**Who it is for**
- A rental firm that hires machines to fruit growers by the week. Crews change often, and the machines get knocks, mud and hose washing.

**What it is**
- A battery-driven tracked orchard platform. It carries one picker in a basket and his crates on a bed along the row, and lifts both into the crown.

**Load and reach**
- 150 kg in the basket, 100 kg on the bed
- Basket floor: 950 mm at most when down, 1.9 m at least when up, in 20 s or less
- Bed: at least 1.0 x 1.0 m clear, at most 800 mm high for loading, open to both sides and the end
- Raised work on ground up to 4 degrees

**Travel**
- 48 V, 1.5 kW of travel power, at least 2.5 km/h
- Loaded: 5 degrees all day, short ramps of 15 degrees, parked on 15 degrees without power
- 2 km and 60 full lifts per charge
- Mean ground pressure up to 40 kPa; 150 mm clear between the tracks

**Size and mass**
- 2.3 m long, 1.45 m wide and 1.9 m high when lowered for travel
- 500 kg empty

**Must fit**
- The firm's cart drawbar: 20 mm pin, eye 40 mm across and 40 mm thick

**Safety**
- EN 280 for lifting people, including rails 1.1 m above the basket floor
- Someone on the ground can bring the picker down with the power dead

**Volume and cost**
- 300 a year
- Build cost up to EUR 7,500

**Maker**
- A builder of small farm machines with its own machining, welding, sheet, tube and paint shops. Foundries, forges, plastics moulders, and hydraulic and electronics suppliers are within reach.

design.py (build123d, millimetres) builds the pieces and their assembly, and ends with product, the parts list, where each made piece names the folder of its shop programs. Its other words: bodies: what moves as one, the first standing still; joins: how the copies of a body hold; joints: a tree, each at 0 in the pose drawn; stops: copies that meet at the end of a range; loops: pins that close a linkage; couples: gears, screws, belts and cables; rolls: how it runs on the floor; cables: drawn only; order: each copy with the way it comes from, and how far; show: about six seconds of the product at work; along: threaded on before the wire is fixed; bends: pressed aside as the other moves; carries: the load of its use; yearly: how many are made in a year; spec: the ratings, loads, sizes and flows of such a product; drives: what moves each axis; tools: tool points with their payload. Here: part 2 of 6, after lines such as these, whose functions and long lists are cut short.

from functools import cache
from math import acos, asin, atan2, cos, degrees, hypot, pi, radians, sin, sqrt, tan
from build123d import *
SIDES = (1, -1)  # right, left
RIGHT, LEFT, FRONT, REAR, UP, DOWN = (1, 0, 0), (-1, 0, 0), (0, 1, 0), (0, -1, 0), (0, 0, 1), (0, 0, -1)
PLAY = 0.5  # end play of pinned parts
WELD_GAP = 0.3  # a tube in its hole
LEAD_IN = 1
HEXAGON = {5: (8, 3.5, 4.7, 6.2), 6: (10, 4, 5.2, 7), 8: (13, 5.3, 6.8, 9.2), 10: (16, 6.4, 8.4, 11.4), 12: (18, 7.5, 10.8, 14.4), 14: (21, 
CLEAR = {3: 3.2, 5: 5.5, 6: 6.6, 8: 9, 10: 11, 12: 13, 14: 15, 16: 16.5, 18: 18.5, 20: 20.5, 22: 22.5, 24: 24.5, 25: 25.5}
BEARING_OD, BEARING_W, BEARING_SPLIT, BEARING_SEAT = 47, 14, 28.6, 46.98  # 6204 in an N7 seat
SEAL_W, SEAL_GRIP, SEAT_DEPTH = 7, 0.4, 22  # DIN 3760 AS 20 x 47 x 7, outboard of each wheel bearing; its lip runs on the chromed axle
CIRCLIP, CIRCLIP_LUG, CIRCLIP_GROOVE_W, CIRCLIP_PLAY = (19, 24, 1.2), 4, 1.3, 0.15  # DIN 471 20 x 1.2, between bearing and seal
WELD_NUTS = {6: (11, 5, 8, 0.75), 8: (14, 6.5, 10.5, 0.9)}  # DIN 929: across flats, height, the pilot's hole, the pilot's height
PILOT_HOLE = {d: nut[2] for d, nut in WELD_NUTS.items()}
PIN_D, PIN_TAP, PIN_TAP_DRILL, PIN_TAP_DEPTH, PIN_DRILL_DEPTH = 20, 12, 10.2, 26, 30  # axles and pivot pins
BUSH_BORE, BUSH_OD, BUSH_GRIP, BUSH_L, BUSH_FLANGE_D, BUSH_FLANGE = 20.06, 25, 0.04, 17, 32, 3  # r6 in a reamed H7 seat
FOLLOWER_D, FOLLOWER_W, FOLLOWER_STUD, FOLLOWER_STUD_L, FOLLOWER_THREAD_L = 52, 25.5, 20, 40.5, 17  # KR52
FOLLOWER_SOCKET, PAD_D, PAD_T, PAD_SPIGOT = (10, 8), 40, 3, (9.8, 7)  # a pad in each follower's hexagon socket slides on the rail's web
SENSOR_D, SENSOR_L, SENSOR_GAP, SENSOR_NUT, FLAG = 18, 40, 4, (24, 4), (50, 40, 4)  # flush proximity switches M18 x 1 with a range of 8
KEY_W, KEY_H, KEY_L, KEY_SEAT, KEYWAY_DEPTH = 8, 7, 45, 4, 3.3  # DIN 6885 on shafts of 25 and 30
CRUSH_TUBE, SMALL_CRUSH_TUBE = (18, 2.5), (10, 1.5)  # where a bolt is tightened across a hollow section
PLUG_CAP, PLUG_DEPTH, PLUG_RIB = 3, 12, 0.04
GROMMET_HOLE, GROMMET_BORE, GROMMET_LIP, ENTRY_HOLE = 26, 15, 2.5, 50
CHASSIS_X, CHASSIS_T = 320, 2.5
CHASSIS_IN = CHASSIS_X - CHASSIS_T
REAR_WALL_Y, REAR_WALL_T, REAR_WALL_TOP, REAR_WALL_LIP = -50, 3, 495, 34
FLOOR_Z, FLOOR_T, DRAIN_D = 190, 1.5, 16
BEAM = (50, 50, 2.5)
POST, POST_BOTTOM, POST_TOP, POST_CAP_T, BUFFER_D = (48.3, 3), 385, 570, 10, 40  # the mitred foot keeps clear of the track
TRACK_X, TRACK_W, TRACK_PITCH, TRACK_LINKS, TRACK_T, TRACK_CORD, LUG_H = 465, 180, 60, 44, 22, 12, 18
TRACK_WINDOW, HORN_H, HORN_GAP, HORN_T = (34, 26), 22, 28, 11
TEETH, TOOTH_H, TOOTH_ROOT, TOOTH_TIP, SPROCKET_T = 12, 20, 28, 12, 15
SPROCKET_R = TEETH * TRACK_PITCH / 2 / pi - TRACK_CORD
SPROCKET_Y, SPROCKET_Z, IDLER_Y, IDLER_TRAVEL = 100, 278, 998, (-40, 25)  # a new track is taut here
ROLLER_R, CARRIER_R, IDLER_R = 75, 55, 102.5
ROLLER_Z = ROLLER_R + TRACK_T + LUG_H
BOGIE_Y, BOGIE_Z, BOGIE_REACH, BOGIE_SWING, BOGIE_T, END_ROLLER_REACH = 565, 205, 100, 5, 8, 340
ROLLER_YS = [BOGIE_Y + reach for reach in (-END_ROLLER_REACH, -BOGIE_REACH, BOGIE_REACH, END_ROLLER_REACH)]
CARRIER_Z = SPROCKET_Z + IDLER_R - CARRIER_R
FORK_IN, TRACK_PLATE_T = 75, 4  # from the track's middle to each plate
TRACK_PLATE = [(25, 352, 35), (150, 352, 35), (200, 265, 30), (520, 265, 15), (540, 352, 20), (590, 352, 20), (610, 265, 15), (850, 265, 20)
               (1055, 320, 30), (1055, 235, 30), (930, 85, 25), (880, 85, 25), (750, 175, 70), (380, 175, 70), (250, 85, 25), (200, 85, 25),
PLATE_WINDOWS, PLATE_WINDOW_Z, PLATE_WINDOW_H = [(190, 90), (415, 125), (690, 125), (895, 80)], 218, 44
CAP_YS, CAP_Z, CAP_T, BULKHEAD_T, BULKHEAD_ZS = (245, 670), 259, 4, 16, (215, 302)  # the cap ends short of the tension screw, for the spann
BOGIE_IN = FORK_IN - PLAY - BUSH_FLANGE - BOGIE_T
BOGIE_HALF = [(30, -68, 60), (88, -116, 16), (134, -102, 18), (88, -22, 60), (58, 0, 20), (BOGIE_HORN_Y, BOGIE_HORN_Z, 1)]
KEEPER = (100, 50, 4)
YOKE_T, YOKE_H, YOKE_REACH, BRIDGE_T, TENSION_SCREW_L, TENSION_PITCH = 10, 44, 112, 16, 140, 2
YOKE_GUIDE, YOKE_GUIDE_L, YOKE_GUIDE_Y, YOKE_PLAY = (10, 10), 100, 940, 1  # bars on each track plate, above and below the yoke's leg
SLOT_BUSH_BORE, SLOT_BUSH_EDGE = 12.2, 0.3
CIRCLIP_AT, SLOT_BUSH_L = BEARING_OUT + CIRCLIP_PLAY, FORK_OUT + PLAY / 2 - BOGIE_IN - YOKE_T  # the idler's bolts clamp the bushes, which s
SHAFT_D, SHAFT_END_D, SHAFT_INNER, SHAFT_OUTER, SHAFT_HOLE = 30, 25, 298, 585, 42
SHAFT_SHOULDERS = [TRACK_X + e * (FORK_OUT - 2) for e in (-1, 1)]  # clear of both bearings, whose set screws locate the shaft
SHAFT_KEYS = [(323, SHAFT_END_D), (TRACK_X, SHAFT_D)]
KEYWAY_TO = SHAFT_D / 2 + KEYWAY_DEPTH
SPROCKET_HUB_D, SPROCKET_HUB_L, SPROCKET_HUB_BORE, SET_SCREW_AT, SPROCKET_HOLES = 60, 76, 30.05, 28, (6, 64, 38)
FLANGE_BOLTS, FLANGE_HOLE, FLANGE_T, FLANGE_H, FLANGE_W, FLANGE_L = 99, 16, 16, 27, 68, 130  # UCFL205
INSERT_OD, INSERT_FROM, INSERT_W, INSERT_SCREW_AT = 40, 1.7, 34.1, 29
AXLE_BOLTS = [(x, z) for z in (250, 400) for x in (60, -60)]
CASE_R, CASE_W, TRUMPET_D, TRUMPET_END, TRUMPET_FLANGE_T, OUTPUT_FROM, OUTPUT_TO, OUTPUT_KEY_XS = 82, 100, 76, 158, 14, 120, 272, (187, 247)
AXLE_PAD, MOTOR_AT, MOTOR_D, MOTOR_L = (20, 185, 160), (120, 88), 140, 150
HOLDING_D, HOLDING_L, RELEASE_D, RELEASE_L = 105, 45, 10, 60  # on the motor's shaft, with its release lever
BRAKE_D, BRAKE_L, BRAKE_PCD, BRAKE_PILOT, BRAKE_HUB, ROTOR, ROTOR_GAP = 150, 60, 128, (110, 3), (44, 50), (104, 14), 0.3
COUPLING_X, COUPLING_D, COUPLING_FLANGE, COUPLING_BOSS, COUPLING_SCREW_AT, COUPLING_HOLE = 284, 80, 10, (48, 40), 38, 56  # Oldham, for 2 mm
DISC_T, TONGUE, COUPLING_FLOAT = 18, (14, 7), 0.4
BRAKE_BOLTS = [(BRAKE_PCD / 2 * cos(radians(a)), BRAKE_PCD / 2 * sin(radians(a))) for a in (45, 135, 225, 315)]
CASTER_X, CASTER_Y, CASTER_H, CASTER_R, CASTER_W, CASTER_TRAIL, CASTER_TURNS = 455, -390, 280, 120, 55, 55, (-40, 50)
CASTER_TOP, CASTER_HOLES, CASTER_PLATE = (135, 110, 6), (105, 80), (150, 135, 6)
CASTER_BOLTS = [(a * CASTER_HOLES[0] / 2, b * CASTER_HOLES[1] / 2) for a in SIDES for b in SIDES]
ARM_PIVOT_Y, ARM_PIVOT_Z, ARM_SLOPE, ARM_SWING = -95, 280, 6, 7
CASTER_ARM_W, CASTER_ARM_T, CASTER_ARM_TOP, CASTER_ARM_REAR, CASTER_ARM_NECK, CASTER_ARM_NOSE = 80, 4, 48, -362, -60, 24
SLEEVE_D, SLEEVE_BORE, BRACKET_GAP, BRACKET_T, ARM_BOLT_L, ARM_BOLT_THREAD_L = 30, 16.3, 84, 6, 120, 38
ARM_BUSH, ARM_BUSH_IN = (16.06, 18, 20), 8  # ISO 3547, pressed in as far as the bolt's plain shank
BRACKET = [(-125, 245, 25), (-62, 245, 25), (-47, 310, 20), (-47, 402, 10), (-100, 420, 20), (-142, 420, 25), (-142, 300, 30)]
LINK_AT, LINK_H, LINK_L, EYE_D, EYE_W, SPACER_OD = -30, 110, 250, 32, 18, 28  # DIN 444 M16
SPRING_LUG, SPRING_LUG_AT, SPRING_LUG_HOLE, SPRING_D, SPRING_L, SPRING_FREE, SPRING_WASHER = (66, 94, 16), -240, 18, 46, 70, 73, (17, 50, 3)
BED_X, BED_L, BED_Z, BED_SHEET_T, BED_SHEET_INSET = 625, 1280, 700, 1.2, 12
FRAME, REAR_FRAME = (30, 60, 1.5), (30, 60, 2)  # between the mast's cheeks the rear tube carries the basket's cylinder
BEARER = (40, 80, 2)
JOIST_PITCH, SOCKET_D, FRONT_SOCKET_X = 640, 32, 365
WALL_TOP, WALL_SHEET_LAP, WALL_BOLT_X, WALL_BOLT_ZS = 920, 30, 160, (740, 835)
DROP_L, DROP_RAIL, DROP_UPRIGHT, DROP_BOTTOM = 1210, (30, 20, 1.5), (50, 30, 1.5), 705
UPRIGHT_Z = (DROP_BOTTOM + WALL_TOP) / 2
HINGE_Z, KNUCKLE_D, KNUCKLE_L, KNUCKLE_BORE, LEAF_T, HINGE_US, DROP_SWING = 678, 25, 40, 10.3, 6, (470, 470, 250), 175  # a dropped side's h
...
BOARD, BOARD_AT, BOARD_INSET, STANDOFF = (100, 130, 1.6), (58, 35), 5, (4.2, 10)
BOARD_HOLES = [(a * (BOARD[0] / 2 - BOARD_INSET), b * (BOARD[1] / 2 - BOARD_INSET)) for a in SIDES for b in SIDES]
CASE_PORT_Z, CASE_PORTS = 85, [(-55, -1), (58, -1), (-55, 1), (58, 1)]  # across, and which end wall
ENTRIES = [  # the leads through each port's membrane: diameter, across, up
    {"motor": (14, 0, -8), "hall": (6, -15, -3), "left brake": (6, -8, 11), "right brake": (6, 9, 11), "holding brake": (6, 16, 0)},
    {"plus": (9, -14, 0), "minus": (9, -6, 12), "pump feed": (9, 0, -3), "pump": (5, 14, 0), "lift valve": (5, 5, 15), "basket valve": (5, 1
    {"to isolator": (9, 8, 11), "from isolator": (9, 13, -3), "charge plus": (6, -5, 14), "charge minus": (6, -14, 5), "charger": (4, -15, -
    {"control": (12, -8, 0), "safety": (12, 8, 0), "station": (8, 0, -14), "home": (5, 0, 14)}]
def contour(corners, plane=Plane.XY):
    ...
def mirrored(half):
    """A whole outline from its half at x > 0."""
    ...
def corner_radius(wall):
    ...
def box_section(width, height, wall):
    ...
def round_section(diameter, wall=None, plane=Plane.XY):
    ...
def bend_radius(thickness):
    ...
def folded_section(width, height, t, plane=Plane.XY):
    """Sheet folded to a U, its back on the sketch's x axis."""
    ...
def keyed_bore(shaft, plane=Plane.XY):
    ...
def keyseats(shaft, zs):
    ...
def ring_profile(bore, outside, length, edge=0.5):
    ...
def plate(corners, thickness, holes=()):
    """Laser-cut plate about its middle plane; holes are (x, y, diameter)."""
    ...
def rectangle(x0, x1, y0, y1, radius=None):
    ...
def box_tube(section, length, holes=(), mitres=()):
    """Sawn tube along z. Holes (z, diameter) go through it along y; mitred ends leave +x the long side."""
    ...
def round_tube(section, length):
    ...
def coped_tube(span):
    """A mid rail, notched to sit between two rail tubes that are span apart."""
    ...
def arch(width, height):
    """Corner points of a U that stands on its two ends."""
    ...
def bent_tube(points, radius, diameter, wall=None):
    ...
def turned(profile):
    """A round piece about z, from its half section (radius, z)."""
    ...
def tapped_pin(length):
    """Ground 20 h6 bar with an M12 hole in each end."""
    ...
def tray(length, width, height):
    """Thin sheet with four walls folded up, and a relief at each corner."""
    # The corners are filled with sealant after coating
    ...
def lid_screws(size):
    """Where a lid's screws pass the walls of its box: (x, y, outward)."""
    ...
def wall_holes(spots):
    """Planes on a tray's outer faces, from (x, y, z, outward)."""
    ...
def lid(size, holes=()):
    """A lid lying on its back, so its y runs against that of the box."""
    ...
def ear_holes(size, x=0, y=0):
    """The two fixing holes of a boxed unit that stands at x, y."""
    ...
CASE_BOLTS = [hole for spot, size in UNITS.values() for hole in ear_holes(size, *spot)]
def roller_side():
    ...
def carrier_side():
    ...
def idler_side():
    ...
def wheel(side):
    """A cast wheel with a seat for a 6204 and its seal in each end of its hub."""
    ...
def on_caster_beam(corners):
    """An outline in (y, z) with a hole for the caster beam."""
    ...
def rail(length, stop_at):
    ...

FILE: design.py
# ---------------------------------------------------------------- running gear

@cache
def make_track_plate():
    bolts = [(ROLLER_YS[0], ROLLER_Z), (ROLLER_YS[3], ROLLER_Z), (BOGIE_Y, BOGIE_Z), (BOGIE_Y, CARRIER_Z)]
    with BuildPart() as part:
        with BuildSketch():
            add(contour(TRACK_PLATE))
            for y, length in PLATE_WINDOWS:
                with Locations((y, PLATE_WINDOW_Z)):
                    RectangleRounded(length, PLATE_WINDOW_H, 12, mode=Mode.SUBTRACT)
            with Locations((IDLER_Y + sum(IDLER_TRAVEL) / 2, SPROCKET_Z)):
                SlotCenterToCenter(IDLER_TRAVEL[1] - IDLER_TRAVEL[0], PIN_D + PLAY, mode=Mode.SUBTRACT)
        extrude(amount=TRACK_PLATE_T / 2, both=True)
        with Locations(*bolts):
            Hole(CLEAR[12] / 2)
        with Locations((SPROCKET_Y, SPROCKET_Z)):
            Hole(SHAFT_HOLE / 2)
            with GridLocations(0, FLANGE_BOLTS, 1, 2):
                Hole(CLEAR[14] / 2)
    return part.part


@cache
def make_track_tie():
    return box_tube(BEAM, 2 * FORK_IN)


@cache
def make_track_cap():
    return plate(rectangle(-FORK_IN, FORK_IN, *CAP_YS), CAP_T)


@cache
def make_bulkhead():
    return plate(rectangle(-FORK_IN, FORK_IN, *BULKHEAD_ZS), BULKHEAD_T, [(0, SPROCKET_Z, 16)])  # M16


@cache
def make_bogie_plate():
    return plate(mirrored(BOGIE_HALF), BOGIE_T, [(0, 0, BUSH_OD), *[(e * BOGIE_REACH, ROLLER_Z - BOGIE_Z, CLEAR[12]) for e in SIDES]])


@cache
def make_keeper():
    with BuildPart() as part:
        with BuildSketch():
            SlotOverall(*KEEPER[:2])
        extrude(amount=KEEPER[2] / 2, both=True)
        Hole(CLEAR[12] / 2)
    return part.part


@cache
def make_yoke_leg():
    half = YOKE_H / 2
    return plate([(-YOKE_REACH - BRIDGE_T, -half), (half, -half, 20), (half, half, 20), (-YOKE_REACH - BRIDGE_T, half)], YOKE_T, [(0, 0, CLEAR[12])])


@cache
def make_yoke_bridge():
    return plate(rectangle(-BOGIE_IN, BOGIE_IN, -YOKE_H / 2, YOKE_H / 2), BRIDGE_T)


@cache
def make_roller():
    return wheel(roller_side())


@cache
def make_carrier_roller():
    return wheel(carrier_side())


@cache
def make_idler():
    return wheel(idler_side())


def wheel_axle(length):
    with BuildPart() as part:
        add(tapped_pin(length))
        for e in SIDES:
            revolve(contour(rectangle(CIRCLIP[0] / 2, PIN_D, e * CIRCLIP_AT, e * (CIRCLIP_AT + CIRCLIP_GROOVE_W)), Plane.XZ), Axis.Z, mode=Mode.SUBTRACT)
    return part.part


@cache
def make_long_axle():
    return wheel_axle(2 * FORK_IN)


@cache
def make_short_axle():
    return wheel_axle(2 * BOGIE_IN)


@cache
def make_yoke_guide():
    with BuildPart() as part:
        Box(*YOKE_GUIDE, YOKE_GUIDE_L)
    return part.part


@cache
def make_slot_bush():
    return turned(ring_profile(SLOT_BUSH_BORE, PIN_D, SLOT_BUSH_L, SLOT_BUSH_EDGE))


@cache
def make_sprocket():
    root = SPROCKET_R - 0.3
    tooth = [(root - 4, -TOOTH_ROOT / 2 - 1), (root + TOOTH_H, -TOOTH_TIP / 2, 4), (root + TOOTH_H, TOOTH_TIP / 2, 4), (root - 4, TOOTH_ROOT / 2 + 1)]
    count, radius, diameter = SPROCKET_HOLES
    with BuildPart() as part:
        with BuildSketch():
            Circle(root)
            with PolarLocations(0, TEETH):
                add(contour(tooth))
        extrude(amount=SPROCKET_T / 2, both=True)
        Hole((SPROCKET_HUB_D + WELD_GAP) / 2)
        with PolarLocations(radius, count):
            Hole(diameter / 2)
    return part.part


@cache
def make_sprocket_hub():
    with BuildPart() as part:
        revolve(contour(ring_profile(SPROCKET_HUB_BORE, SPROCKET_HUB_D, SPROCKET_HUB_L, LEAD_IN), Plane.XZ), Axis.Z)
        with BuildSketch():
            Rectangle(KEYWAY_TO, KEY_W, align=(Align.MIN, Align.CENTER))
        extrude(amount=SPROCKET_HUB_L / 2, both=True, mode=Mode.SUBTRACT)
        with Locations(Plane((-SPROCKET_HUB_D / 2, 0, SET_SCREW_AT), z_dir=LEFT)):
            Hole(8 / 2, SPROCKET_HUB_D / 2)  # M8
    return part.part


def shaft_profile():
    r, end, (inner, outer) = SHAFT_D / 2, SHAFT_END_D / 2, SHAFT_SHOULDERS
    return [(0, SHAFT_INNER), (end - LEAD_IN, SHAFT_INNER), (end, SHAFT_INNER + LEAD_IN), (end, inner), (r - LEAD_IN, inner), (r, inner + LEAD_IN),
            (r, outer - LEAD_IN), (r - LEAD_IN, outer), (end, outer), (end, SHAFT_OUTER - LEAD_IN), (end - LEAD_IN, SHAFT_OUTER), (0, SHAFT_OUTER)]


@cache
def make_sprocket_shaft():
    with BuildPart() as part:
        revolve(contour(shaft_profile(), Plane.XZ), Axis.Z)
        for z, shaft in SHAFT_KEYS:
            extrude(keyseats(shaft, [z]), KEY_H, mode=Mode.SUBTRACT)
    return part.part


TRACK_WHEELS = [(SPROCKET_Y, SPROCKET_Z, SPROCKET_R), (ROLLER_YS[0], ROLLER_Z, ROLLER_R), (ROLLER_YS[3], ROLLER_Z, ROLLER_R), (IDLER_Y, SPROCKET_Z, IDLER_R)]


def track_wraps():
    """Each wheel with the angles at which the track meets and leaves it, counter-clockwise."""
    leave = [atan2(b[1] - a[1], b[0] - a[0]) - acos((a[2] - b[2]) / hypot(b[0] - a[0], b[1] - a[1])) for a, b in zip(TRACK_WHEELS, TRACK_WHEELS[1:] + TRACK_WHEELS)]
    return [(wheel, leave[k - 1], leave[k - 1] + (leave[k] - leave[k - 1]) % (2 * pi)) for k, wheel in enumerate(TRACK_WHEELS)]


def track_line(offset):
    """The closed line that lies offset outside the track's running face."""
    arcs = [[(y + (r + offset) * cos(a), z + (r + offset) * sin(a)) for a in (start, (start + end) / 2, end)] for (y, z, r), start, end in track_wraps()]
    with BuildLine() as line:
        for arc, following in zip(arcs, arcs[1:] + arcs):
            ThreePointArc(*arc)
            Line(arc[2], following[0])
    return line.wire()


def track_stations(phase):
    """A frame on the cord line at each link, its x along the track and its y outward; phase 0 is a sprocket tooth."""
    runs, wraps = [], track_wraps()
    for ((y, z, r), start, end), ((y2, z2, r2), _, _) in zip(wraps, wraps[1:] + wraps):
        runs += [((y, z), r + TRACK_CORD, start, (r + TRACK_CORD) * (end - start), True), ((y, z), r + TRACK_CORD, end, sqrt((y2 - y) ** 2 + (z2 - z) ** 2 - (r2 - r) ** 2), False)]
    frames = []
    for link in range(TRACK_LINKS):
        s = (link + phase) * sum(run[3] for run in runs) / TRACK_LINKS
        for (y, z), r, angle, length, curved in runs:
            if s < length:
                a, ahead = (angle + s / r, 0) if curved else (angle, s)
                frames.append(Location((y + r * cos(a) - ahead * sin(a), z + r * sin(a) + ahead * cos(a)), (0, 0, degrees(a) - 90)))
                break
            s -= length
    return frames


@cache
def make_track():
    tread, inside, edge = TRACK_T - TRACK_CORD, -TRACK_CORD, TRACK_WINDOW[1] / 2 + 3
    lug = contour([(-15, tread - 4), (15, tread - 4), (8, tread + LUG_H), (-8, tread + LUG_H)])
    horn = contour([(-11, inside + 3), (-6, inside - HORN_H), (6, inside - HORN_H), (11, inside + 3)])
    with BuildPart() as part:
        extrude(Face(track_line(TRACK_T), [track_line(0)]), TRACK_W / 2, both=True)
        with Locations(*track_stations(0)):
            Box(TRACK_WINDOW[0], 2 * TRACK_T, TRACK_WINDOW[1], mode=Mode.SUBTRACT)
        for side, phase in ((1, 0.35), (-1, 0.65)):
            with BuildSketch(Plane.XY.offset(side * edge)), Locations(*track_stations(phase)):
                add(lug)
            extrude(amount=side * (TRACK_W / 2 - edge))
            with BuildSketch(Plane.XY.offset(side * HORN_GAP / 2)), Locations(*track_stations(0.5)):
                add(horn)
            extrude(amount=side * HORN_T)
    return part.part


# ---------------------------------------------------------------- caster arms

def caster_sole(along):
    """Height of the caster plate's top face in the sloping frame of the arm."""
    return (CASTER_H + CASTER_PLATE[2] - ARM_PIVOT_Z + along * sin(radians(ARM_SLOPE))) / cos(radians(ARM_SLOPE))


@cache
def make_caster_arm():
    nose, top, heel = CASTER_ARM_NOSE, CASTER_ARM_TOP, CASTER_ARM_REAR + CASTER_PLATE[1] + 5
    side = [(CASTER_ARM_REAR, top + 1), (CASTER_ARM_REAR, caster_sole(CASTER_ARM_REAR)), (heel, caster_sole(heel)), (-40, -nose, 60), (nose, -nose, nose - 2), (nose, nose, nose - 2),
            (CASTER_ARM_NECK + 20, nose, 10), (CASTER_ARM_NECK, top - 14), (CASTER_ARM_NECK, top + 1)]
    with BuildPart() as part:
        extrude(folded_section(CASTER_ARM_W, 2 * top, CASTER_ARM_T, Plane((0, top, 0), x_dir=UP, z_dir=RIGHT)), -CASTER_ARM_REAR, both=True)
        extrude(contour(side), CASTER_ARM_W, both=True, mode=Mode.INTERSECT)
        Hole((SLEEVE_D + WELD_GAP) / 2)
    return part.part


def across_caster_arm(along):
    half, top, r = CASTER_ARM_W / 2 - CASTER_ARM_T, CASTER_ARM_TOP - CASTER_ARM_T, bend_radius(CASTER_ARM_T) + 1
    return plate(mirrored([(half, caster_sole(along)), (half, top, r)]), CASTER_ARM_T)


@cache
def make_arm_end():
    return across_caster_arm(CASTER_ARM_REAR + CASTER_ARM_T)


@cache
def make_arm_rib():
    return across_caster_arm(SPRING_LUG_AT + SPRING_LUG[2])  # one under each face of the spring lug


@cache
def make_caster_plate():
    width, length, thickness = CASTER_PLATE
    return plate(rectangle(-width / 2, width / 2, -length / 2, length / 2, 10), thickness, [(x, y, CLEAR[10]) for x, y in CASTER_BOLTS])


@cache
def make_spring_lug():
    width, height, thickness = SPRING_LUG
    return plate(mirrored([(width / 2, CASTER_ARM_TOP), (width / 2, CASTER_ARM_TOP + height, 24)]), thickness, [(0, LINK_H, SPRING_LUG_HOLE)])


@cache
def make_arm_sleeve():
    return turned(ring_profile(ARM_BUSH[1], SLEEVE_D, BRACKET_GAP - PLAY))


@cache
def make_eye_spacer():
    return turned(ring_profile(SLEEVE_BORE, SPACER_OD, (BRACKET_GAP - PLAY - EYE_W) / 2))


LINK_Y = ARM_PIVOT_Y + LINK_AT * cos(radians(ARM_SLOPE)) + LINK_H * sin(radians(ARM_SLOPE))
LINK_Z = ARM_PIVOT_Z - LINK_AT * sin(radians(ARM_SLOPE)) + LINK_H * cos(radians(ARM_SLOPE))


@cache
def make_caster_bracket():
    with BuildPart() as part:
        extrude(on_caster_beam(BRACKET), BRACKET_T / 2, both=True)
        with Locations((ARM_PIVOT_Y, ARM_PIVOT_Z), (LINK_Y, LINK_Z)):
            Hole(CLEAR[16] / 2)
    return part.part


# ---------------------------------------------------------------- scissor

@cache
def make_scissor_arm():
    return box_tube(ARM, ARM_L + 2 * ARM_END, [(-ARM_L / 2, PIVOT_TUBE[0] + WELD_GAP), (0, PIVOT_TUBE[0] + WELD_GAP), (ARM_L / 2, ROLLER_TIE[0] + WELD_GAP)])


def end_bored_tube(section, reach, *bores):
    with BuildPart() as part:
        extrude(round_section(*section), reach, both=True)
        with Locations(*[Plane((0, 0, end * reach), z_dir=(0, 0, end)) for end in SIDES]):
            for diameter, depth in bores:
                Hole(diameter / 2, depth)
    return part.part


BUSH_SEAT, FOLLOWER_SEAT = (BUSH_OD, BUSH_L + 3), (PIN_BORE, FOLLOWER_STUD_L - FOLLOWER_THREAD_L + 0.5)
FOLLOWER_TAP, FOLLOWER_CORE = (FOLLOWER_STUD, FOLLOWER_STUD_L + 4), (18.5, FOLLOWER_STUD_L + 12)  # M20 x 1.5


@cache
def make_foot_tube():
    return end_bored_tube(PIVOT_TUBE, FOOT_TUBE_X, BUSH_SEAT)


@cache
def make_head_tube():
    return end_bored_tube(PIVOT_TUBE, TIE_X, BUSH_SEAT)


@cache
def make_roller_tie():
    return end_bored_tube(ROLLER_TIE, SEAT_X, FOLLOWER_SEAT, FOLLOWER_TAP, FOLLOWER_CORE)


@cache
def make_arm_boss():
    return turned(ring_profile(BUSH_OD, PIVOT_TUBE[0], BOSS_L))


@cache
def make_doubler():
    return plate(DOUBLER, DOUBLER_T)


@cache
def make_gusset():
    return plate(GUSSET, GUSSET_T)


@cache
def make_push_gusset():
    return plate(PUSH_GUSSET, GUSSET_T)


@cache
def make_push_tube():
    return box_tube(PUSH_TUBE, 2 * (INNER_ARM_X - DOUBLER_T) - ARM[1])


@cache
def make_push_lug():
    with BuildPart() as part:
        with BuildSketch():
            add(contour(PUSH_LUG))
            with Locations((PUSH_AT, 0)):
                RectangleRounded(PUSH_TUBE[0] + WELD_GAP, PUSH_TUBE[1] + WELD_GAP, corner_radius(PUSH_TUBE[2]), mode=Mode.SUBTRACT)
        extrude(amount=LUG_T / 2, both=True)
        with Locations(PUSH_EYE):
            Hole(PIN_BORE / 2)
    return part.part


MIDDLE_PIN_X, RAM_PIN_X = ARM_X + BOSS_L / 2 + BUSH_FLANGE, LUG_X + LUG_T / 2


@cache
def make_end_pin():
    return tapped_pin(2 * END_PIN_X)


@cache
def make_middle_pin():
    return tapped_pin(2 * MIDDLE_PIN_X)


@cache
def make_ram_pin():
    return tapped_pin(2 * RAM_PIN_X)


# ---------------------------------------------------------------- bed

def frame_tube(length, sockets):
    with BuildPart() as part:
        add(box_tube(FRAME, length, mitres=SIDES))
        for z in sockets:
            with Locations(Plane((FRAME[0] / 2, 0, z), z_dir=RIGHT)):
                Hole(SOCKET_D / 2, 2 * FRAME[2])
    return part.part


@cache
def make_frame_side():
    return frame_tube(BED_L, [e * JOIST_PITCH / 2 for e in SIDES])


@cache
def make_frame_front():
    return frame_tube(2 * BED_X, [e * FRONT_SOCKET_X for e in SIDES])


@cache
def make_frame_rear():
    return box_tube(REAR_FRAME, 2 * (SEAT_X - CHEEK_T))


@cache
def make_rear_stub():
    return box_tube(FRAME, BED_X - SEAT_X, mitres=[1])


@cache
def make_bearer():
    return box_tube(BEARER, BED_L - 2 * FRAME[0])


@cache
def make_inner_joist():
    return box_tube(FRAME, 2 * BEARER_X - BEARER[0])


OUTER_JOIST_XS = (BEARER_X + BEARER[0] / 2, BED_X - FRAME[0])
WALL_TUBE = (FRAME[1], FRAME[0], FRAME[2])
WALL_POST_Z = (BED_Z + WALL_TOP - WALL_TUBE[0]) / 2
WALL_BOLTS = [(s * WALL_BOLT_X, z) for z in WALL_BOLT_ZS for s in SIDES]


@cache
def make_outer_joist():
    return box_tube(FRAME, OUTER_JOIST_XS[1] - OUTER_JOIST_XS[0])


@cache
def make_bed_sheet():
    x, rear, notch, half = BED_X - BED_SHEET_INSET, BED_SHEET_INSET, FRAME[0] + 1, WALL_TUBE[0] / 2 + 1
    corner = BED_X - WALL_TUBE[0] - 1
    spans = [(WALL_BOLT_X - half, WALL_BOLT_X + half), (WALL_POST_X - half - CHEEK_T, WALL_POST_X + half)]
    notches = [spot for inner, outer in spans for spot in ((inner, rear), (inner, notch), (outer, notch), (outer, rear))]
    return plate(mirrored([*notches, (corner, rear), (corner, notch), (x, notch), (x, BED_L - BED_SHEET_INSET, 5)]), BED_SHEET_T)


@cache
def make_wall_rail():
    return box_tube(WALL_TUBE, 2 * BED_X, mitres=SIDES)


@cache
def make_corner_post():
    return box_tube(WALL_TUBE, WALL_TOP - BED_Z, mitres=[1])


@cache
def make_wall_post():
    return box_tube(WALL_TUBE, WALL_TOP - WALL_TUBE[0] - BED_Z)


@cache
def make_bolt_post():
    return box_tube(WALL_TUBE, WALL_TOP - WALL_TUBE[0] - BED_Z, [(z - WALL_POST_Z, CRUSH_TUBE[0]) for z in WALL_BOLT_ZS])


@cache
def make_post_sleeve():
    return round_tube(CRUSH_TUBE, WALL_TUBE[1])


@cache
def make_wall_sheet():
    x = BED_X - WALL_TUBE[0] + WALL_SHEET_LAP
    return plate(rectangle(-x, x, BED_Z + BED_SHEET_T, WALL_TOP - WALL_TUBE[0] + WALL_SHEET_LAP), THIN_T, [(x, z, CLEAR[12]) for x, z in WALL_BOLTS])


@cache
def make_knuckle():
    return turned(ring_profile(KNUCKLE_BORE, KNUCKLE_D, KNUCKLE_L))


@cache
def make_drop_rail():
    return box_tube(DROP_RAIL, DROP_L, [(e * JOIST_PITCH / 2, HOOP[0] + PLAY) for e in SIDES])


@cache
def make_upright():
    with BuildPart() as part:
        add(box_tube(DROP_UPRIGHT, WALL_TOP - DROP_BOTTOM - 2 * DROP_RAIL[1], [(0, CLEAR[6])]))
        with Locations(Plane((0, -DROP_UPRIGHT[1] / 2, 0), z_dir=REAR)):
            Hole(PILOT_HOLE[6] / 2, 2 * DROP_UPRIGHT[2])
    return part.part

@cache
def make_drop_leaf():
    return plate(DROP_LEAF, LEAF_T, [(0, 0, CLEAR[10])])


@cache
def make_rope_peg():
    return round_tube((PEG[0],), PEG[1])


def latch_tab(length, slotted=True):
    half = TAB_W / 2
    with BuildPart() as part:
        with BuildSketch():
            add(contour([(half - length, -half), (half, -half, 8), (half, half, 8), (half - length, half)]))
            if slotted:
                SlotCenterToCenter(2 * LATCH_FLOAT, LATCH_HOLE, mode=Mode.SUBTRACT)
            else:
                Circle(LATCH_HOLE / 2, mode=Mode.SUBTRACT)
        extrude(amount=TAB_T / 2, both=True)
    return part.part


@cache
def make_wall_tab():
    return latch_tab(TAB_W, slotted=False)


@cache
def make_front_tab():
    return latch_tab(BED_X + TAB_W - DROP_L / 2)


@cache
def make_side_tab():
    return latch_tab(SIDE_TAB_L)


@cache
def make_latch_pin():
    return bent_tube(LATCH_PATH, LATCH_BEND, LATCH_D)


BED_HOOP_FOOT = DROP_BOTTOM  # the legs pass both rails of their side
BED_HOOP_PATH = arch(JOIST_PITCH, BED_HOOP_TOP - BED_HOOP_FOOT)


@cache
def make_bed_hoop():
    with BuildPart() as part:
        add(bent_tube(BED_HOOP_PATH, HOOP_BEND, *HOOP))
        with Locations(Plane.XZ), Locations(*[(e * JOIST_PITCH / 2, UPRIGHT_Z - BED_HOOP_FOOT) for e in SIDES]):
            Hole(CLEAR[6] / 2)
    return part.part


# ---------------------------------------------------------------- basket mast

@cache
def make_mast_cheek():
    return plate(CHEEK, CHEEK_T, [*[(MAST_Y, z, PIN_BORE) for z in MAST_ROLLER_ZS], (*HOME_AT, CLEAR[18])])


@cache
def make_follower_boss():
    return turned(ring_profile(PIN_BORE, FOLLOWER_BOSS_D, FOLLOWER_BOSS_L))


@cache
def make_mast_panel():
    return plate(rectangle(CHEEK_T - SEAT_X, SEAT_X - CHEEK_T, WALL_TOP, HOOD_TOP, 5), THIN_T)


@cache
def make_hood():
    with BuildPart() as part:
        extrude(folded_section(HOOD_W, HOOD_TOP - WALL_TOP, THIN_T), (FRAME[0] - MAST_PANEL_Y) / 2, both=True)
    return part.part


@cache
def make_jack_tie():
    return box_tube(JACK_TIE, JACK_TIE_L, [(e * WALL_BOLT_X, CRUSH_TUBE[0]) for e in SIDES])


@cache
def make_jack_foot():
    return plate(JACK_FOOT, LUG_T, [(JACK_Y, JACK_ZS[0], PIN_BORE)])


@cache
def make_jack_head():
    return plate(JACK_HEAD, LUG_T, [(JACK_Y, JACK_ZS[1], PIN_BORE)])


@cache
def make_mast_rail():
    return rail(MAST_ZS[1] - MAST_ZS[0], MAST_STOP_Z - sum(MAST_ZS) / 2)


@cache
def make_head_beam():
    return box_tube(HEAD_BEAM, 2 * CHASSIS_IN, [(e * BASKET_BOLT_X, BEAM_BOSS_D) for e in SIDES])


BEAM_BOSS_L = MAST_FRONT - SUPPORT_Y - SUPPORT_T


@cache
def make_beam_boss():
    with BuildPart() as part:
        revolve(contour(ring_profile(PIN_TAP_DRILL, BEAM_BOSS_D, BEAM_BOSS_L), Plane.XZ), Axis.Z)
        with Locations((0, 0, BEAM_BOSS_L / 2)):
            Hole(PIN_TAP / 2, BEAM_BOSS_TAP_DEPTH)  # M12
    return part.part


@cache
def make_mast_shroud():
    with BuildPart() as part:
        extrude(folded_section(*SHROUD), (MAST_ZS[1] - SHROUD_BOTTOM) / 2, both=True)
    return part.part


@cache
def make_shroud_stay():
    strap_y, strap_z, shroud_y = MAST_Y - RAIL[0] / 2, COVER_SCREW[1] + STRAP[0] / 2, MAST_FRONT - SHROUD[2]
    return plate([(strap_y, strap_z - STAY_H), (shroud_y, SHROUD_BOTTOM), (shroud_y, SHROUD_BOTTOM + STAY_H), (strap_y, strap_z)], STAY_T)


@cache
def make_rail_lip():
    """Both lips are alike; the left one passes the switch flag."""
    with BuildPart() as part:
        with BuildSketch():
            add(contour(rectangle(SEAT_X + GUARD_GAP, CHASSIS_IN, SHROUD_BOTTOM, MAST_ZS[1] + HEAD_BEAM[0], 3)))
            with Locations(*[(LIP_STUD_X, z) for z in LIP_STUD_ZS]):
                SlotCenterToCenter(2 * LIP_FLOAT, CLEAR[6], mode=Mode.SUBTRACT)
            with Locations((FLAG_X, HOME_FLAG_Z)):
                RectangleRounded(FLAG[2] + 2 * (LIP_FLOAT + 1.5), FLAG[1] + 6, 2, mode=Mode.SUBTRACT)
        extrude(amount=THIN_T / 2, both=True)
    return part.part


@cache
def make_carriage_strap():
    holes = [hole for e in SIDES for hole in ((e * BASKET_BOLT_X, 0, CLEAR[12]), (e * COVER_SCREW[0], 0, 6))]  # M6 for the support plate
    return plate(rectangle(5 - CHASSIS_IN, CHASSIS_IN - 5, -STRAP[0] / 2, STRAP[0] / 2, 4), STRAP[1], holes)


def slots(bottom, tops):
    with BuildSketch() as sketch:
        for k, top in enumerate(tops, -1):
            with Locations((k * SLOT_PITCH, (bottom + top) / 2)):
                RectangleRounded(SLOT_W, top - bottom, SLOT_R)
    return sketch.sketch


@cache
def make_support_plate():
    holes = [*[(e * BASKET_BOLT_X, z, CLEAR[12]) for e in SIDES for z in BAR_ZS], *[(e * COVER_SCREW[0], COVER_SCREW[1], CLEAR[6]) for e in SIDES]]
    with BuildPart() as part:
        add(plate(rectangle(-SUPPORT_X, SUPPORT_X, *SUPPORT_ZS, 10), SUPPORT_T, holes))
        extrude(slots(SLOT_BOTTOM, SLOT_TOPS), SUPPORT_T, both=True, mode=Mode.SUBTRACT)
    return part.part


# ---------------------------------------------------------------- basket and gate

BASKET_POST_BOTTOM = BAR_ZS[0] - BASKET_POST[0] / 2
BASKET_POST_Z = (BASKET_POST_BOTTOM + BASKET_POST_TOP) / 2
FLOOR_FRAME_PATH = arch(2 * BASKET_X, BASKET_FRONT - FLOOR_TUBE_Y)
SIDE_FRAME_PATH = arch(LEG_SPAN, BASKET_TOP - BASKET_Z)
GATE_BOW_PATH = arch(2 * GATE_X, BASKET_TOP - MID_RAIL_Z)
SIDE_HOOP_PATH = arch(SIDE_HOOP_W, HOOP_TOP - HOOP_BOTTOM)
GATE_HOOP_PATH = arch(GATE_HOOP_W, HOOP_TOP - HOOP_BOTTOM)
GUIDE_Z = (GUIDE_BOTTOM + GUIDE_TOP) / 2


@cache
def make_basket_post():
    return box_tube(BASKET_POST, BASKET_POST_TOP - BASKET_POST_BOTTOM, [(z - BASKET_POST_Z, CLEAR[10]) for z in POST_HOLE_ZS])


@cache
def make_basket_bar():
    return box_tube(BASKET_POST, 2 * BASKET_POST_X - BASKET_POST[0], [(e * BASKET_BOLT_X, CRUSH_TUBE[0]) for e in SIDES])


@cache
def make_bar_sleeve():
    return round_tube(CRUSH_TUBE, BASKET_POST[1])


@cache
def make_floor_frame():
    return bent_tube(FLOOR_FRAME_PATH, FLOOR_BEND, *FLOOR_TUBE)


@cache
def make_basket_floor():
    lap_x, lap_y = BASKET_POST_X - BASKET_POST[0] / 2 - 1, BASKET_FRONT + BASKET_POST[1] / 2
    outline = mirrored([(lap_x, lap_y), (lap_x, BASKET_FRONT), (SUPPORT_X, BASKET_FRONT), (SUPPORT_X, BASKET_REAR, 30)])
    return plate(outline, BASKET_FLOOR_T, [(PEDAL_AT[0] + x, PEDAL_AT[1], CLEAR[5]) for x in PEDAL_SCREWS])


@cache
def make_floor_rib():
    r = FLOOR_TUBE[0] / 2
    return plate(rectangle(FLOOR_TUBE_Y + FLOOR_RIB_LAND, BASKET_FRONT, -r, r), FLOOR_RIB_T, [(FLOOR_TUBE_Y, 0, FLOOR_TUBE[0])])


@cache
def make_toe_board():
    return plate(mirrored([(BASKET_X, BASKET_Z), (BASKET_X, BASKET_Z + TOE_BOARD[0], 15)]), TOE_BOARD[1])


@cache
def make_sill():
    return round_tube(SILL, 2 * BASKET_X)


@cache
def make_side_frame():
    return bent_tube(SIDE_FRAME_PATH, SIDE_BEND, *RAIL_TUBE)


@cache
def make_back_rail():
    return coped_tube(2 * BASKET_X)


@cache
def make_side_rail():
    return coped_tube(LEG_SPAN)


@cache
def make_side_panel():
    return plate(mirrored([(LEG_SPAN / 2 + 4, BASKET_Z), (LEG_SPAN / 2 + 4, SIDE_PANEL_TOP, 15)]), THIN_T)


@cache
def make_back_panel():
    with BuildPart() as part:
        extrude(contour(rectangle(-BACK_PANEL_X, BACK_PANEL_X, BASKET_Z, BACK_PANEL_TOP)), THIN_T / 2, both=True)
        extrude(slots(BACK_SLOT_ZS[0], 3 * [BACK_SLOT_ZS[1]]), THIN_T, both=True, mode=Mode.SUBTRACT)
        with Locations(*PANEL_BOLTS):
            Hole(CLEAR[8] / 2)
    return part.part


@cache
def make_panel_tab():
    half = PANEL_TAB[0] / 2
    return plate(rectangle(-half, half, -half, half, 2), PANEL_TAB[1], [(0, 0, 8)])  # M8


@cache
def make_hoop_guide():
    with BuildPart() as part:
        extrude(box_section(*GUIDE), (GUIDE_TOP - GUIDE_BOTTOM) / 2, both=True)
        with Locations(Plane((GUIDE[0] / 2, 0, KNOB_Z - GUIDE_Z), z_dir=RIGHT)):
            Hole(PILOT_HOLE[8] / 2, 2 * GUIDE[2])
    return part.part


@cache
def make_box_rail():
    return box_tube(GUIDE, LEG_SPAN + 20, [(y - LEG_MID, SMALL_CRUSH_TUBE[0]) for y in BOX_BOLT_YS])


@cache
def make_rail_sleeve():
    return round_tube(SMALL_CRUSH_TUBE, GUIDE[1])


@cache
def make_side_hoop():
    return bent_tube(SIDE_HOOP_PATH, HOOP_BEND, *HOOP)


@cache
def make_side_hoop_rail():
    return round_tube(SILL, LEG_SPAN + 20)


@cache
def make_gate_hoop_rail():
    return round_tube(SILL, 2 * GUIDE_X)


@cache
def make_gate_hoop():
    return bent_tube(GATE_HOOP_PATH, HOOP_BEND, *HOOP)


@cache
def make_gate_bow():
    return bent_tube(GATE_BOW_PATH, GATE_BEND, *RAIL_TUBE)


@cache
def make_gate_rail():
    return coped_tube(2 * GATE_X)


@cache
def make_gate_plate():
    return plate(rectangle(-GATE_PLATE_W / 2, GATE_PLATE_W / 2, MID_RAIL_Z - 5, BASKET_TOP + 5, 4), FLOOR_T)


def stile_from_hinge(angle):
    """The middle of the gate's hinge stile, seen from the hinge axis, with the gate so far open."""
    spot = Vector(GATE_X - GATE_AXIS[0], GATE_Y - GATE_AXIS[1]).rotate(Axis.Z, angle)
    return spot.X, spot.Y


@cache
def make_post_leaf():
    seats = [(BASKET_X - GATE_AXIS[0], LEG_YS[0] - GATE_AXIS[1]), stile_from_hinge(GATE_SWING)]  # the second stops the open gate
    return plate(POST_LEAF, LEAF_T, [(0, 0, KNUCKLE_BORE), *[(x, y, RAIL_TUBE[0]) for x, y in seats]])


@cache
def make_gate_leaf():
    return plate(GATE_LEAF, LEAF_T, [(0, 0, KNUCKLE_BORE), (*stile_from_hinge(0), RAIL_TUBE[0])])


@cache
def make_gate_catch():
    holes = [(PLUNGER_X, GATE_Y, CATCH_HOLE), (-BASKET_X, LEG_YS[0], RAIL_TUBE[0]), (-GATE_X, GATE_Y, RAIL_TUBE[0] + PLAY)]
    with BuildPart() as part:
        add(plate(CATCH, LEAF_T, holes))
        root = part.faces().sort_by(Axis.Y)[0]
        bend = revolve(root, Axis((0, RAMP_Y, -LEAF_T / 2 - bend_radius(LEAF_T)), RIGHT), RAMP_ANGLE)
        extrude(bend.faces().filter_by(GeomType.PLANE).sort_by(Axis.Y)[0], RAMP_L)
    return part.part


@cache
def make_switch_bracket():
    (width, length, height), t, back = SWITCH_BRACKET, SWITCH_BRACKET_T, SWITCH_BRACKET_BACK
    r = bend_radius(t)
    with BuildPart() as part:
        extrude(contour([(back - length, 0), (back, 0, r + t), (back, height), (back - t, height), (back - t, t, r), (back - length, t)], Plane.YZ), width / 2, both=True)
        Hole((LATCH_BUSH[0] + PLAY) / 2)
    return part.part


@cache
def make_gate_tab():
    return plate(GATE_TAB, GATE_TAB_T, [(PLUNGER_X, GATE_Y, CLEAR[16]), (-GATE_X, GATE_Y, RAIL_TUBE[0])])


@cache
def make_wide_stile():
    return plate(WIDE_STILE, STILE_T)


@cache
def make_narrow_stile():
    return plate(NARROW_STILE, STILE_T)


@cache
def make_lower_stile():
    return plate(rectangle(-LOWER_STILE_W / 2, LOWER_STILE_W / 2, TREAD_ZS[1], TREAD_Z - TREAD[2]), STILE_T)


@cache
def make_tread():
    with BuildPart() as part:
        extrude(folded_section(*TREAD), (TREAD_XS[1] - TREAD_XS[0]) / 2, both=True)
    return part.part


# ---------------------------------------------------------------- boxes and board

CLINCH_HOLE = 6.4
STICK_BOLTS = [(STICK_AT[0] + a * STICK_SCREWS / 2, STICK_AT[1] + b * STICK_SCREWS / 2) for a in SIDES for b in SIDES]
BOX_BOLTS = [(y, z) for z in BOX_RAIL_ZS for y in BOX_BOLT_YS]


def lidded_tray(size):
    with BuildPart() as part:
        add(tray(*size))
        with Locations(*wall_holes((x, y, size[2] - LID_SCREW_DROP, way) for x, y, way in lid_screws(size))):
            Hole(CLINCH_HOLE / 2, 2 * THIN_T)
    return part.part


@cache
def make_control_box():
    with BuildPart() as part:
        add(lidded_tray(BOX))
        with Locations(*wall_holes((-BOX[0] / 2, y - BOX_Y, z - BOX_Z, LEFT) for y, z in BOX_BOLTS)):
            Hole(CLEAR[6] / 2, 2 * THIN_T)
        with Locations(*wall_holes((x, BOX[1] / 2, z, FRONT) for x, z in [KEY_AT, *BUTTONS])):
            Hole(CLEAR[22] / 2, 2 * THIN_T)
        with Locations(*GLANDS):
            Hole(CLEAR[25] / 2)
        with Locations(*ear_holes(STRIP, *STRIP_AT)):
            Hole(CLEAR[5] / 2)
    return part.part


@cache
def make_control_lid():
    return lid(BOX, [(*STICK_AT, STICK_HOLE), *[(x, y, CLEAR[5]) for x, y in STICK_BOLTS], *[(x, y, CLEAR[22]) for x, y in (STOP_AT, GAUGE_AT, *LIFT_SWITCHES, SOUNDER_AT)]])


@cache
def make_electrics_box():
    with BuildPart() as part:
        add(lidded_tray(CASE))
        with Locations(*wall_holes((x, end * CASE[1] / 2, CASE_PORT_Z, (0, end, 0)) for x, end in CASE_PORTS)):
            Hole(ENTRY_HOLE / 2, 2 * THIN_T)
        with Locations(*CASE_BOLTS):
            Hole(CLEAR[5] / 2)
        with Locations(BOARD_AT), Locations(*BOARD_HOLES):
            Hole(STANDOFF[0] / 2)
    return part.part


@cache
def make_electrics_lid():
    return lid(CASE)


@cache
def make_interlock_board():
    with BuildPart() as part:
        with BuildSketch():
            Rectangle(*BOARD[:2])
            with Locations(*BOARD_HOLES):
                Circle(CLEAR[3] / 2, mode=Mode.SUBTRACT)
        extrude(amount=BOARD[2])
    return part.part


# ---------------------------------------------------------------- standard parts

ON_FLOOR = (Align.CENTER, Align.CENTER, Align.MIN)
HANGING = (Align.CENTER, Align.CENTER, Align.MAX)


def hexagon(flats, height):
    corner, edge = flats / sqrt(3), 0.06 * flats
    with BuildPart() as part:
        with BuildSketch():
            RegularPolygon(corner, 6)
        extrude(amount=height)
        revolve(contour([(0, 0), (corner + 1, 0), (corner + 1, height - 2 * edge), (flats / 2 - 0.2, height), (0, height)], Plane.XZ), Axis.Z, mode=Mode.INTERSECT)
    return part.part


@cache
def make_bolt(d, length):
    with BuildPart() as part:
        add(hexagon(*HEXAGON[d][:2]))
        Cylinder(d / 2, length, align=HANGING)
    return part.part


@cache
def make_plain_nut(d, flats, height):
    with BuildPart() as part:
        add(hexagon(flats, height))
        Hole(d / 2)
    return part.part


@cache
def make_weld_nut(d):
    flats, height, pilot_hole, pilot_h = WELD_NUTS[d]
    with BuildPart() as part:
        add(hexagon(flats, height))
        Cylinder((pilot_hole - 0.1) / 2, pilot_h, align=HANGING)
        Hole(d / 2)
    return part.part


def make_nut(d):
    return make_plain_nut(d, HEXAGON[d][0], HEXAGON[d][2])


@cache
def make_lock_nut(d):
    flats, _, height, overall = HEXAGON[d]
    with BuildPart() as part:
        add(hexagon(flats, height))
        Cylinder(0.45 * flats, overall, align=ON_FLOOR)
        Hole(d / 2)
    return part.part


@cache
def make_ring(bore, outside, height):
    return turned(rectangle(bore / 2, outside / 2, 0, height))


@cache
def make_pan_screw(d, length, head_d, head_h):
    return turned([(0, -length), (d / 2, -length), (d / 2, 0), (head_d / 2, 0), (head_d / 2, head_h, head_h / 2), (0, head_h)])


@cache
def make_stud(d, length):
    return turned(rectangle(0, d / 2, -length, 0))


@cache
def make_clinch_nut():
    return turned([(2.5, -0.9), (CLINCH_HOLE / 2, -0.9), (CLINCH_HOLE / 2, 0), (4.35, 0), (4.35, 2), (2.5, 2)])


@cache
def make_bush():
    r = (BUSH_OD + BUSH_GRIP) / 2
    return turned([(BUSH_BORE / 2, -BUSH_L), (r, -BUSH_L), (r, 0), (BUSH_FLANGE_D / 2, 0), (BUSH_FLANGE_D / 2, BUSH_FLANGE), (BUSH_BORE / 2, BUSH_FLANGE)])


@cache
def make_arm_bush():
    bore, outside, length = ARM_BUSH
    return turned(rectangle(bore / 2, (outside + BUSH_GRIP) / 2, -length, 0))


@cache
def make_hub_seal():
    outside, lip = BEARING_OD / 2, (PIN_D - SEAL_GRIP) / 2
    return turned([(outside, 0), (outside, -SEAL_W), (outside - 2, -SEAL_W), (outside - 2, -2), (lip + 2.5, -2), (lip + 2.5, -6), (lip + 1, -6), (lip, -4.5), (lip + 1, -3), (lip + 1, 0)])


@cache
def make_circlip():
    bore, outside, thickness = CIRCLIP
    with BuildPart() as part:
        with BuildSketch():
            Circle(outside / 2)
            Rectangle(bore / 2 + CIRCLIP_LUG, 2.5 * CIRCLIP_LUG, align=(Align.MIN, Align.CENTER))
            Circle(bore / 2 + CIRCLIP_LUG, mode=Mode.INTERSECT)
            Circle(bore / 2, mode=Mode.SUBTRACT)
            Rectangle(outside, CIRCLIP_LUG / 2, align=(Align.MIN, Align.CENTER), mode=Mode.SUBTRACT)
        extrude(amount=thickness)
    return part.part


@cache
def make_key():
    with BuildPart() as part:
        with BuildSketch():
            SlotOverall(KEY_L, KEY_W)
        extrude(amount=KEY_H)
    return part.part


@cache
def make_cam_follower():
    stud, r = FOLLOWER_STUD / 2, FOLLOWER_D / 2
    with BuildPart() as part:
        revolve(contour([(0, -FOLLOWER_STUD_L), (stud, -FOLLOWER_STUD_L), (stud, 0), (15.5, 0), (15.5, 1), (r, 1, 1), (r, FOLLOWER_W - 1, 1), (15.5, FOLLOWER_W - 1), (15.5, FOLLOWER_W), (0, FOLLOWER_W)], Plane.XZ), Axis.Z)
        with BuildSketch(Plane.XY.offset(FOLLOWER_W)):
            RegularPolygon(FOLLOWER_SOCKET[0] / 2, 6, major_radius=False)
        extrude(amount=-FOLLOWER_SOCKET[1], mode=Mode.SUBTRACT)
    return part.part


@cache
def make_bearing_housing():
    with BuildPart() as part:
        add(plate([(FLANGE_L / 2 + 12, 0, 15), (0, FLANGE_W / 2 + 8, 34), (-FLANGE_L / 2 - 12, 0, 15), (0, -FLANGE_W / 2 - 8, 34)], 2 * FLANGE_T, [(e * FLANGE_BOLTS / 2, 0, FLANGE_HOLE) for e in SIDES]))
        split(bisect_by=Plane.XY)
        Cylinder(FLANGE_W / 2 - 2, FLANGE_H, align=ON_FLOOR)
        Hole(INSERT_OD / 2)
    return part.part


@cache
def make_bearing_insert():
    with BuildPart() as part:
        add(make_ring(SHAFT_END_D, INSERT_OD, INSERT_W))
        with Locations(Plane((INSERT_OD / 2, 0, INSERT_SCREW_AT), z_dir=RIGHT)):
            Hole(6 / 2, INSERT_OD / 2)
    return part.part


@cache
def make_eye_bolt():
    with BuildPart() as part:
        Cylinder(EYE_D / 2, EYE_W, rotation=(0, 90, 0))
        Cylinder(16 / 2, LINK_L, align=HANGING)
        with Locations(Plane.YZ):
            Hole(SLEEVE_BORE / 2)
    return part.part


@cache
def make_buffer():
    height = BED_Z - FRAME[1] - POST_TOP - POST_CAP_T
    return turned([(0, -12), (5, -12), (5, 0), (BUFFER_D / 2, 0), (BUFFER_D / 2, height, 4), (0, height)])


@cache
def make_collar():
    with BuildPart() as part:
        Cylinder(COLLAR_D / 2, COLLAR_L, align=ON_FLOOR)
        Hole(HOOP[0] / 2)
        with Locations(Plane((COLLAR_D / 2, 0, COLLAR_L / 2), z_dir=RIGHT)):
            Hole(6 / 2, COLLAR_D / 2)
    return part.part


@cache
def make_star_knob():
    with BuildPart() as part:
        revolve(contour([(0, -KNOB_STUD), (4, -KNOB_STUD), (4, 0), (9, 0), (9, 12), (20, 14), (20, 26, 4), (0, 26)], Plane.XZ), Axis.Z)
        with PolarLocations(23, 7):
            Hole(7)
    return part.part


@cache
def make_plunger_body(thread_d, length, pin, flats):
    with BuildPart() as part:
        add(hexagon(flats, thread_d / 2))
        Cylinder(thread_d / 2, length, align=HANGING)
        Hole(pin / 2 + 0.05)
    return part.part


@cache
def make_plunger_pin(thread_d, reach, pin):
    r, neck, knob = pin / 2, thread_d / 2, thread_d / 2 + 5
    return turned([(0, -reach), (r - 1, -reach), (r, 1 - reach), (r, neck), (neck, neck), (neck, neck + 8), (knob, neck + 12, 2), (knob, neck + 20, 3), (0, neck + 20)])


def grommet_profile(bore, hole, wall):
    a, b, lip = bore / 2, hole / 2, GROMMET_LIP
    return [(a, lip), (b + lip, lip), (b + lip, 0), (b, 0), (b, -wall), (b + lip, -wall), (b + lip, -wall - lip), (a, -wall - lip)]


@cache
def make_grommet():
    return turned(grommet_profile(GROMMET_BORE, GROMMET_HOLE, CHASSIS_T))


@cache
def make_lead_entry(k):
    """A membrane that closes round each lead pushed through it; its x runs across and its y up, from the rear wall and the front wall alike."""
    with BuildPart() as part:
        revolve(contour(grommet_profile(0, ENTRY_HOLE, THIN_T), Plane.XZ), Axis.Z)
        for diameter, across, up in ENTRIES[k].values():
            with Locations((across, up)):
                Hole(diameter / 2)
    return part.part


@cache
def make_battery_liner():
    thickness, height = LINER
    with BuildPart() as part:
        Box(*BAY, height, align=ON_FLOOR)
        Box(BAY[0] - 2 * thickness, BAY[1] - 2 * thickness, height, align=ON_FLOOR, mode=Mode.SUBTRACT)
    return part.part


@cache
def make_gasket(size):
    width, thickness = GASKET
    with BuildPart() as part:
        Box(*size[:2], thickness, align=HANGING)
        fillet(part.edges().group_by(Axis.Z)[-1], bend_radius(THIN_T))
        Box(size[0] - 2 * width, size[1] - 2 * width, thickness, align=HANGING, mode=Mode.SUBTRACT)
    return part.part


@cache
def make_box_plug(section):
    width, height, wall = section
    with BuildPart() as part:
        with BuildSketch():
            RectangleRounded(width, height, corner_radius(wall))
        extrude(amount=PLUG_CAP)
        fillet(part.edges().group_by(Axis.Z)[-1], PLUG_CAP / 2)
        extrude(box_section(width - 2 * wall, height - 2 * wall, wall), -PLUG_DEPTH)
    return part.part


@cache
def make_round_plug(section):
    r, wall = section[0] / 2, section[1]
    return turned([(0, 0), (r - 2 * wall, 0), (r - 2 * wall, -PLUG_DEPTH), (r - wall + PLUG_RIB, -PLUG_DEPTH), (r - wall + PLUG_RIB, 0), (r, 0), (r, PLUG_CAP, PLUG_CAP / 2), (0, PLUG_CAP)])


@cache
def make_gland():
    with BuildPart() as part:
        add(hexagon(32, 6))
        revolve(contour([(0, -10), (12.5, -10), (12.5, 6), (15, 6), (15, 28, 5), (0, 28)], Plane.XZ), Axis.Z)
        Hole(16.5 / 2)
    return part.part


# ---------------------------------------------------------------- bought units

@cache
def make_axle_case():
    pad_x, pad_z = REAR_WALL_Y - SPROCKET_Y, sum(z for _, z in AXLE_BOLTS) / 4 - SPROCKET_Z
    back, pilot, nose = TRUMPET_END - TRUMPET_FLANGE_T, BRAKE_PILOT[0] / 2, TRUMPET_END + BRAKE_PILOT[1]
    trumpet = [(TRUMPET_D / 2, back), (BRAKE_D / 2, back), (BRAKE_D / 2, TRUMPET_END), (pilot, TRUMPET_END), (pilot, nose), (0, nose)]
    with BuildPart() as part:
        Cylinder(CASE_R, CASE_W)
        with BuildSketch():
            SlotCenterPoint((MOTOR_AT[0] / 2, MOTOR_AT[1] / 2), MOTOR_AT, MOTOR_D - 20)
        extrude(amount=CASE_W / 2, both=True)
        revolve(contour(trumpet + [(r, -z) for r, z in reversed(trumpet)], Plane.XZ), Axis.Z)
        extrude(contour([(pad_x, pad_z - 80), (0, -50), (0, 70), (pad_x, pad_z + 80)]), 15, both=True)
        with Locations((pad_x + AXLE_PAD[0] / 2, pad_z)):
            Box(*AXLE_PAD)
        with Locations(*[Plane((pad_x, z - SPROCKET_Z, x), z_dir=LEFT) for x, z in AXLE_BOLTS]):
            Hole(10 / 2, AXLE_PAD[0])
        with Locations(*[Plane((0, 0, e * nose), z_dir=(0, 0, e)) for e in SIDES]):
            Hole(SHAFT_END_D / 2 + 0.05, nose - OUTPUT_FROM)
        with Locations(*[Plane((x, y, e * TRUMPET_END), z_dir=(0, 0, e)) for e in SIDES for x, y in BRAKE_BOLTS]):
            Hole(8 / 2, TRUMPET_FLANGE_T)
    return part.part


@cache
def make_drive_motor():
    with BuildPart() as part:
        Cylinder(MOTOR_D / 2, MOTOR_L, align=ON_FLOOR)
        with Locations((0, 0, MOTOR_L / 2)), PolarLocations(MOTOR_D / 2, 24):
            Box(12, 8, MOTOR_L - 40, mode=Mode.SUBTRACT)
    return part.part


@cache
def make_holding_brake():
    with BuildPart() as part:
        revolve(contour([(0, 0), (HOLDING_D / 2, 0), (HOLDING_D / 2, HOLDING_L, 3), (0, HOLDING_L)], Plane.XZ), Axis.Z)
        with Locations(Plane((HOLDING_D / 2 + RELEASE_L, 0, HOLDING_L - RELEASE_D), z_dir=RIGHT)):
            Cylinder(RELEASE_D / 2, RELEASE_L + RELEASE_D, align=HANGING)
    return part.part

@cache
def make_axle_output():
    r = SHAFT_END_D / 2
    with BuildPart() as part:
        revolve(contour([(0, OUTPUT_FROM), (r, OUTPUT_FROM), (r, OUTPUT_TO - LEAD_IN), (r - LEAD_IN, OUTPUT_TO), (0, OUTPUT_TO)], Plane.XZ), Axis.Z)
        extrude(keyseats(SHAFT_END_D, OUTPUT_KEY_XS), KEY_H, mode=Mode.SUBTRACT)
    return part.part


ROTOR_FROM = BRAKE_PILOT[1] + ROTOR_GAP


@cache
def make_brake_field():
    with BuildPart() as part:
        Cylinder(BRAKE_D / 2, BRAKE_L, align=ON_FLOOR)
        with Locations(Plane.YX):
            Hole(BRAKE_PILOT[0] / 2 + 0.02, ROTOR_FROM + ROTOR[1] + ROTOR_GAP)
        Hole(BRAKE_HUB[0] / 2 + PLAY)
        with Locations(*BRAKE_BOLTS):
            Hole(CLEAR[8] / 2)
    return part.part


@cache
def make_brake_rotor():
    with BuildPart() as part:
        for diameter, length in (ROTOR, BRAKE_HUB):
            extrude(round_section(diameter, plane=Plane.XY.offset(ROTOR_FROM)), length)
        extrude(keyed_bore(SHAFT_END_D), BRAKE_L, mode=Mode.SUBTRACT)
    return part.part


@cache
def make_coupling_hub():
    """Its face is at z = 0, with the tongue below it, across the keyway."""
    length = COUPLING_FLANGE + COUPLING_BOSS[1]
    with BuildPart() as part:
        with BuildSketch():
            Circle(COUPLING_D / 2)
            Rectangle(TONGUE[0], COUPLING_D, mode=Mode.INTERSECT)
        extrude(amount=-TONGUE[1])
        Cylinder(COUPLING_D / 2, COUPLING_FLANGE, align=ON_FLOOR)
        Cylinder(COUPLING_BOSS[0] / 2, length, align=ON_FLOOR)
        extrude(keyed_bore(SHAFT_END_D), length, both=True, mode=Mode.SUBTRACT)
        with Locations(Plane((COUPLING_BOSS[0] / 2, 0, COUPLING_SCREW_AT), z_dir=RIGHT)):
            Hole(6 / 2, COUPLING_BOSS[0] / 2)
    return part.part


@cache
def make_coupling_disc():
    width, depth = TONGUE[0] + 0.1, TONGUE[1]
    with BuildPart() as part:
        Cylinder(COUPLING_D / 2, DISC_T)
        Hole(SHAFT_D / 2)
        for e, groove in ((1, (width, COUPLING_D)), (-1, (COUPLING_D, width))):
            with Locations((0, 0, e * DISC_T / 2)):
                Box(*groove, 2 * depth, mode=Mode.SUBTRACT)
    return part.part


RACE_D, RACE_H, CASTER_AXLE_D = 84, 9, 20


@cache
def make_caster_top():
    width, length, thickness = CASTER_TOP
    with BuildPart() as part:
        with BuildSketch():
            RectangleRounded(width, length, 10)
        extrude(amount=-thickness)
        Cylinder(RACE_D / 2, thickness + RACE_H, align=HANGING)
        Cylinder(12, thickness + RACE_H + 12, align=HANGING)
        with Locations(*CASTER_BOLTS):
            Hole(CLEAR[10] / 2)
    return part.part
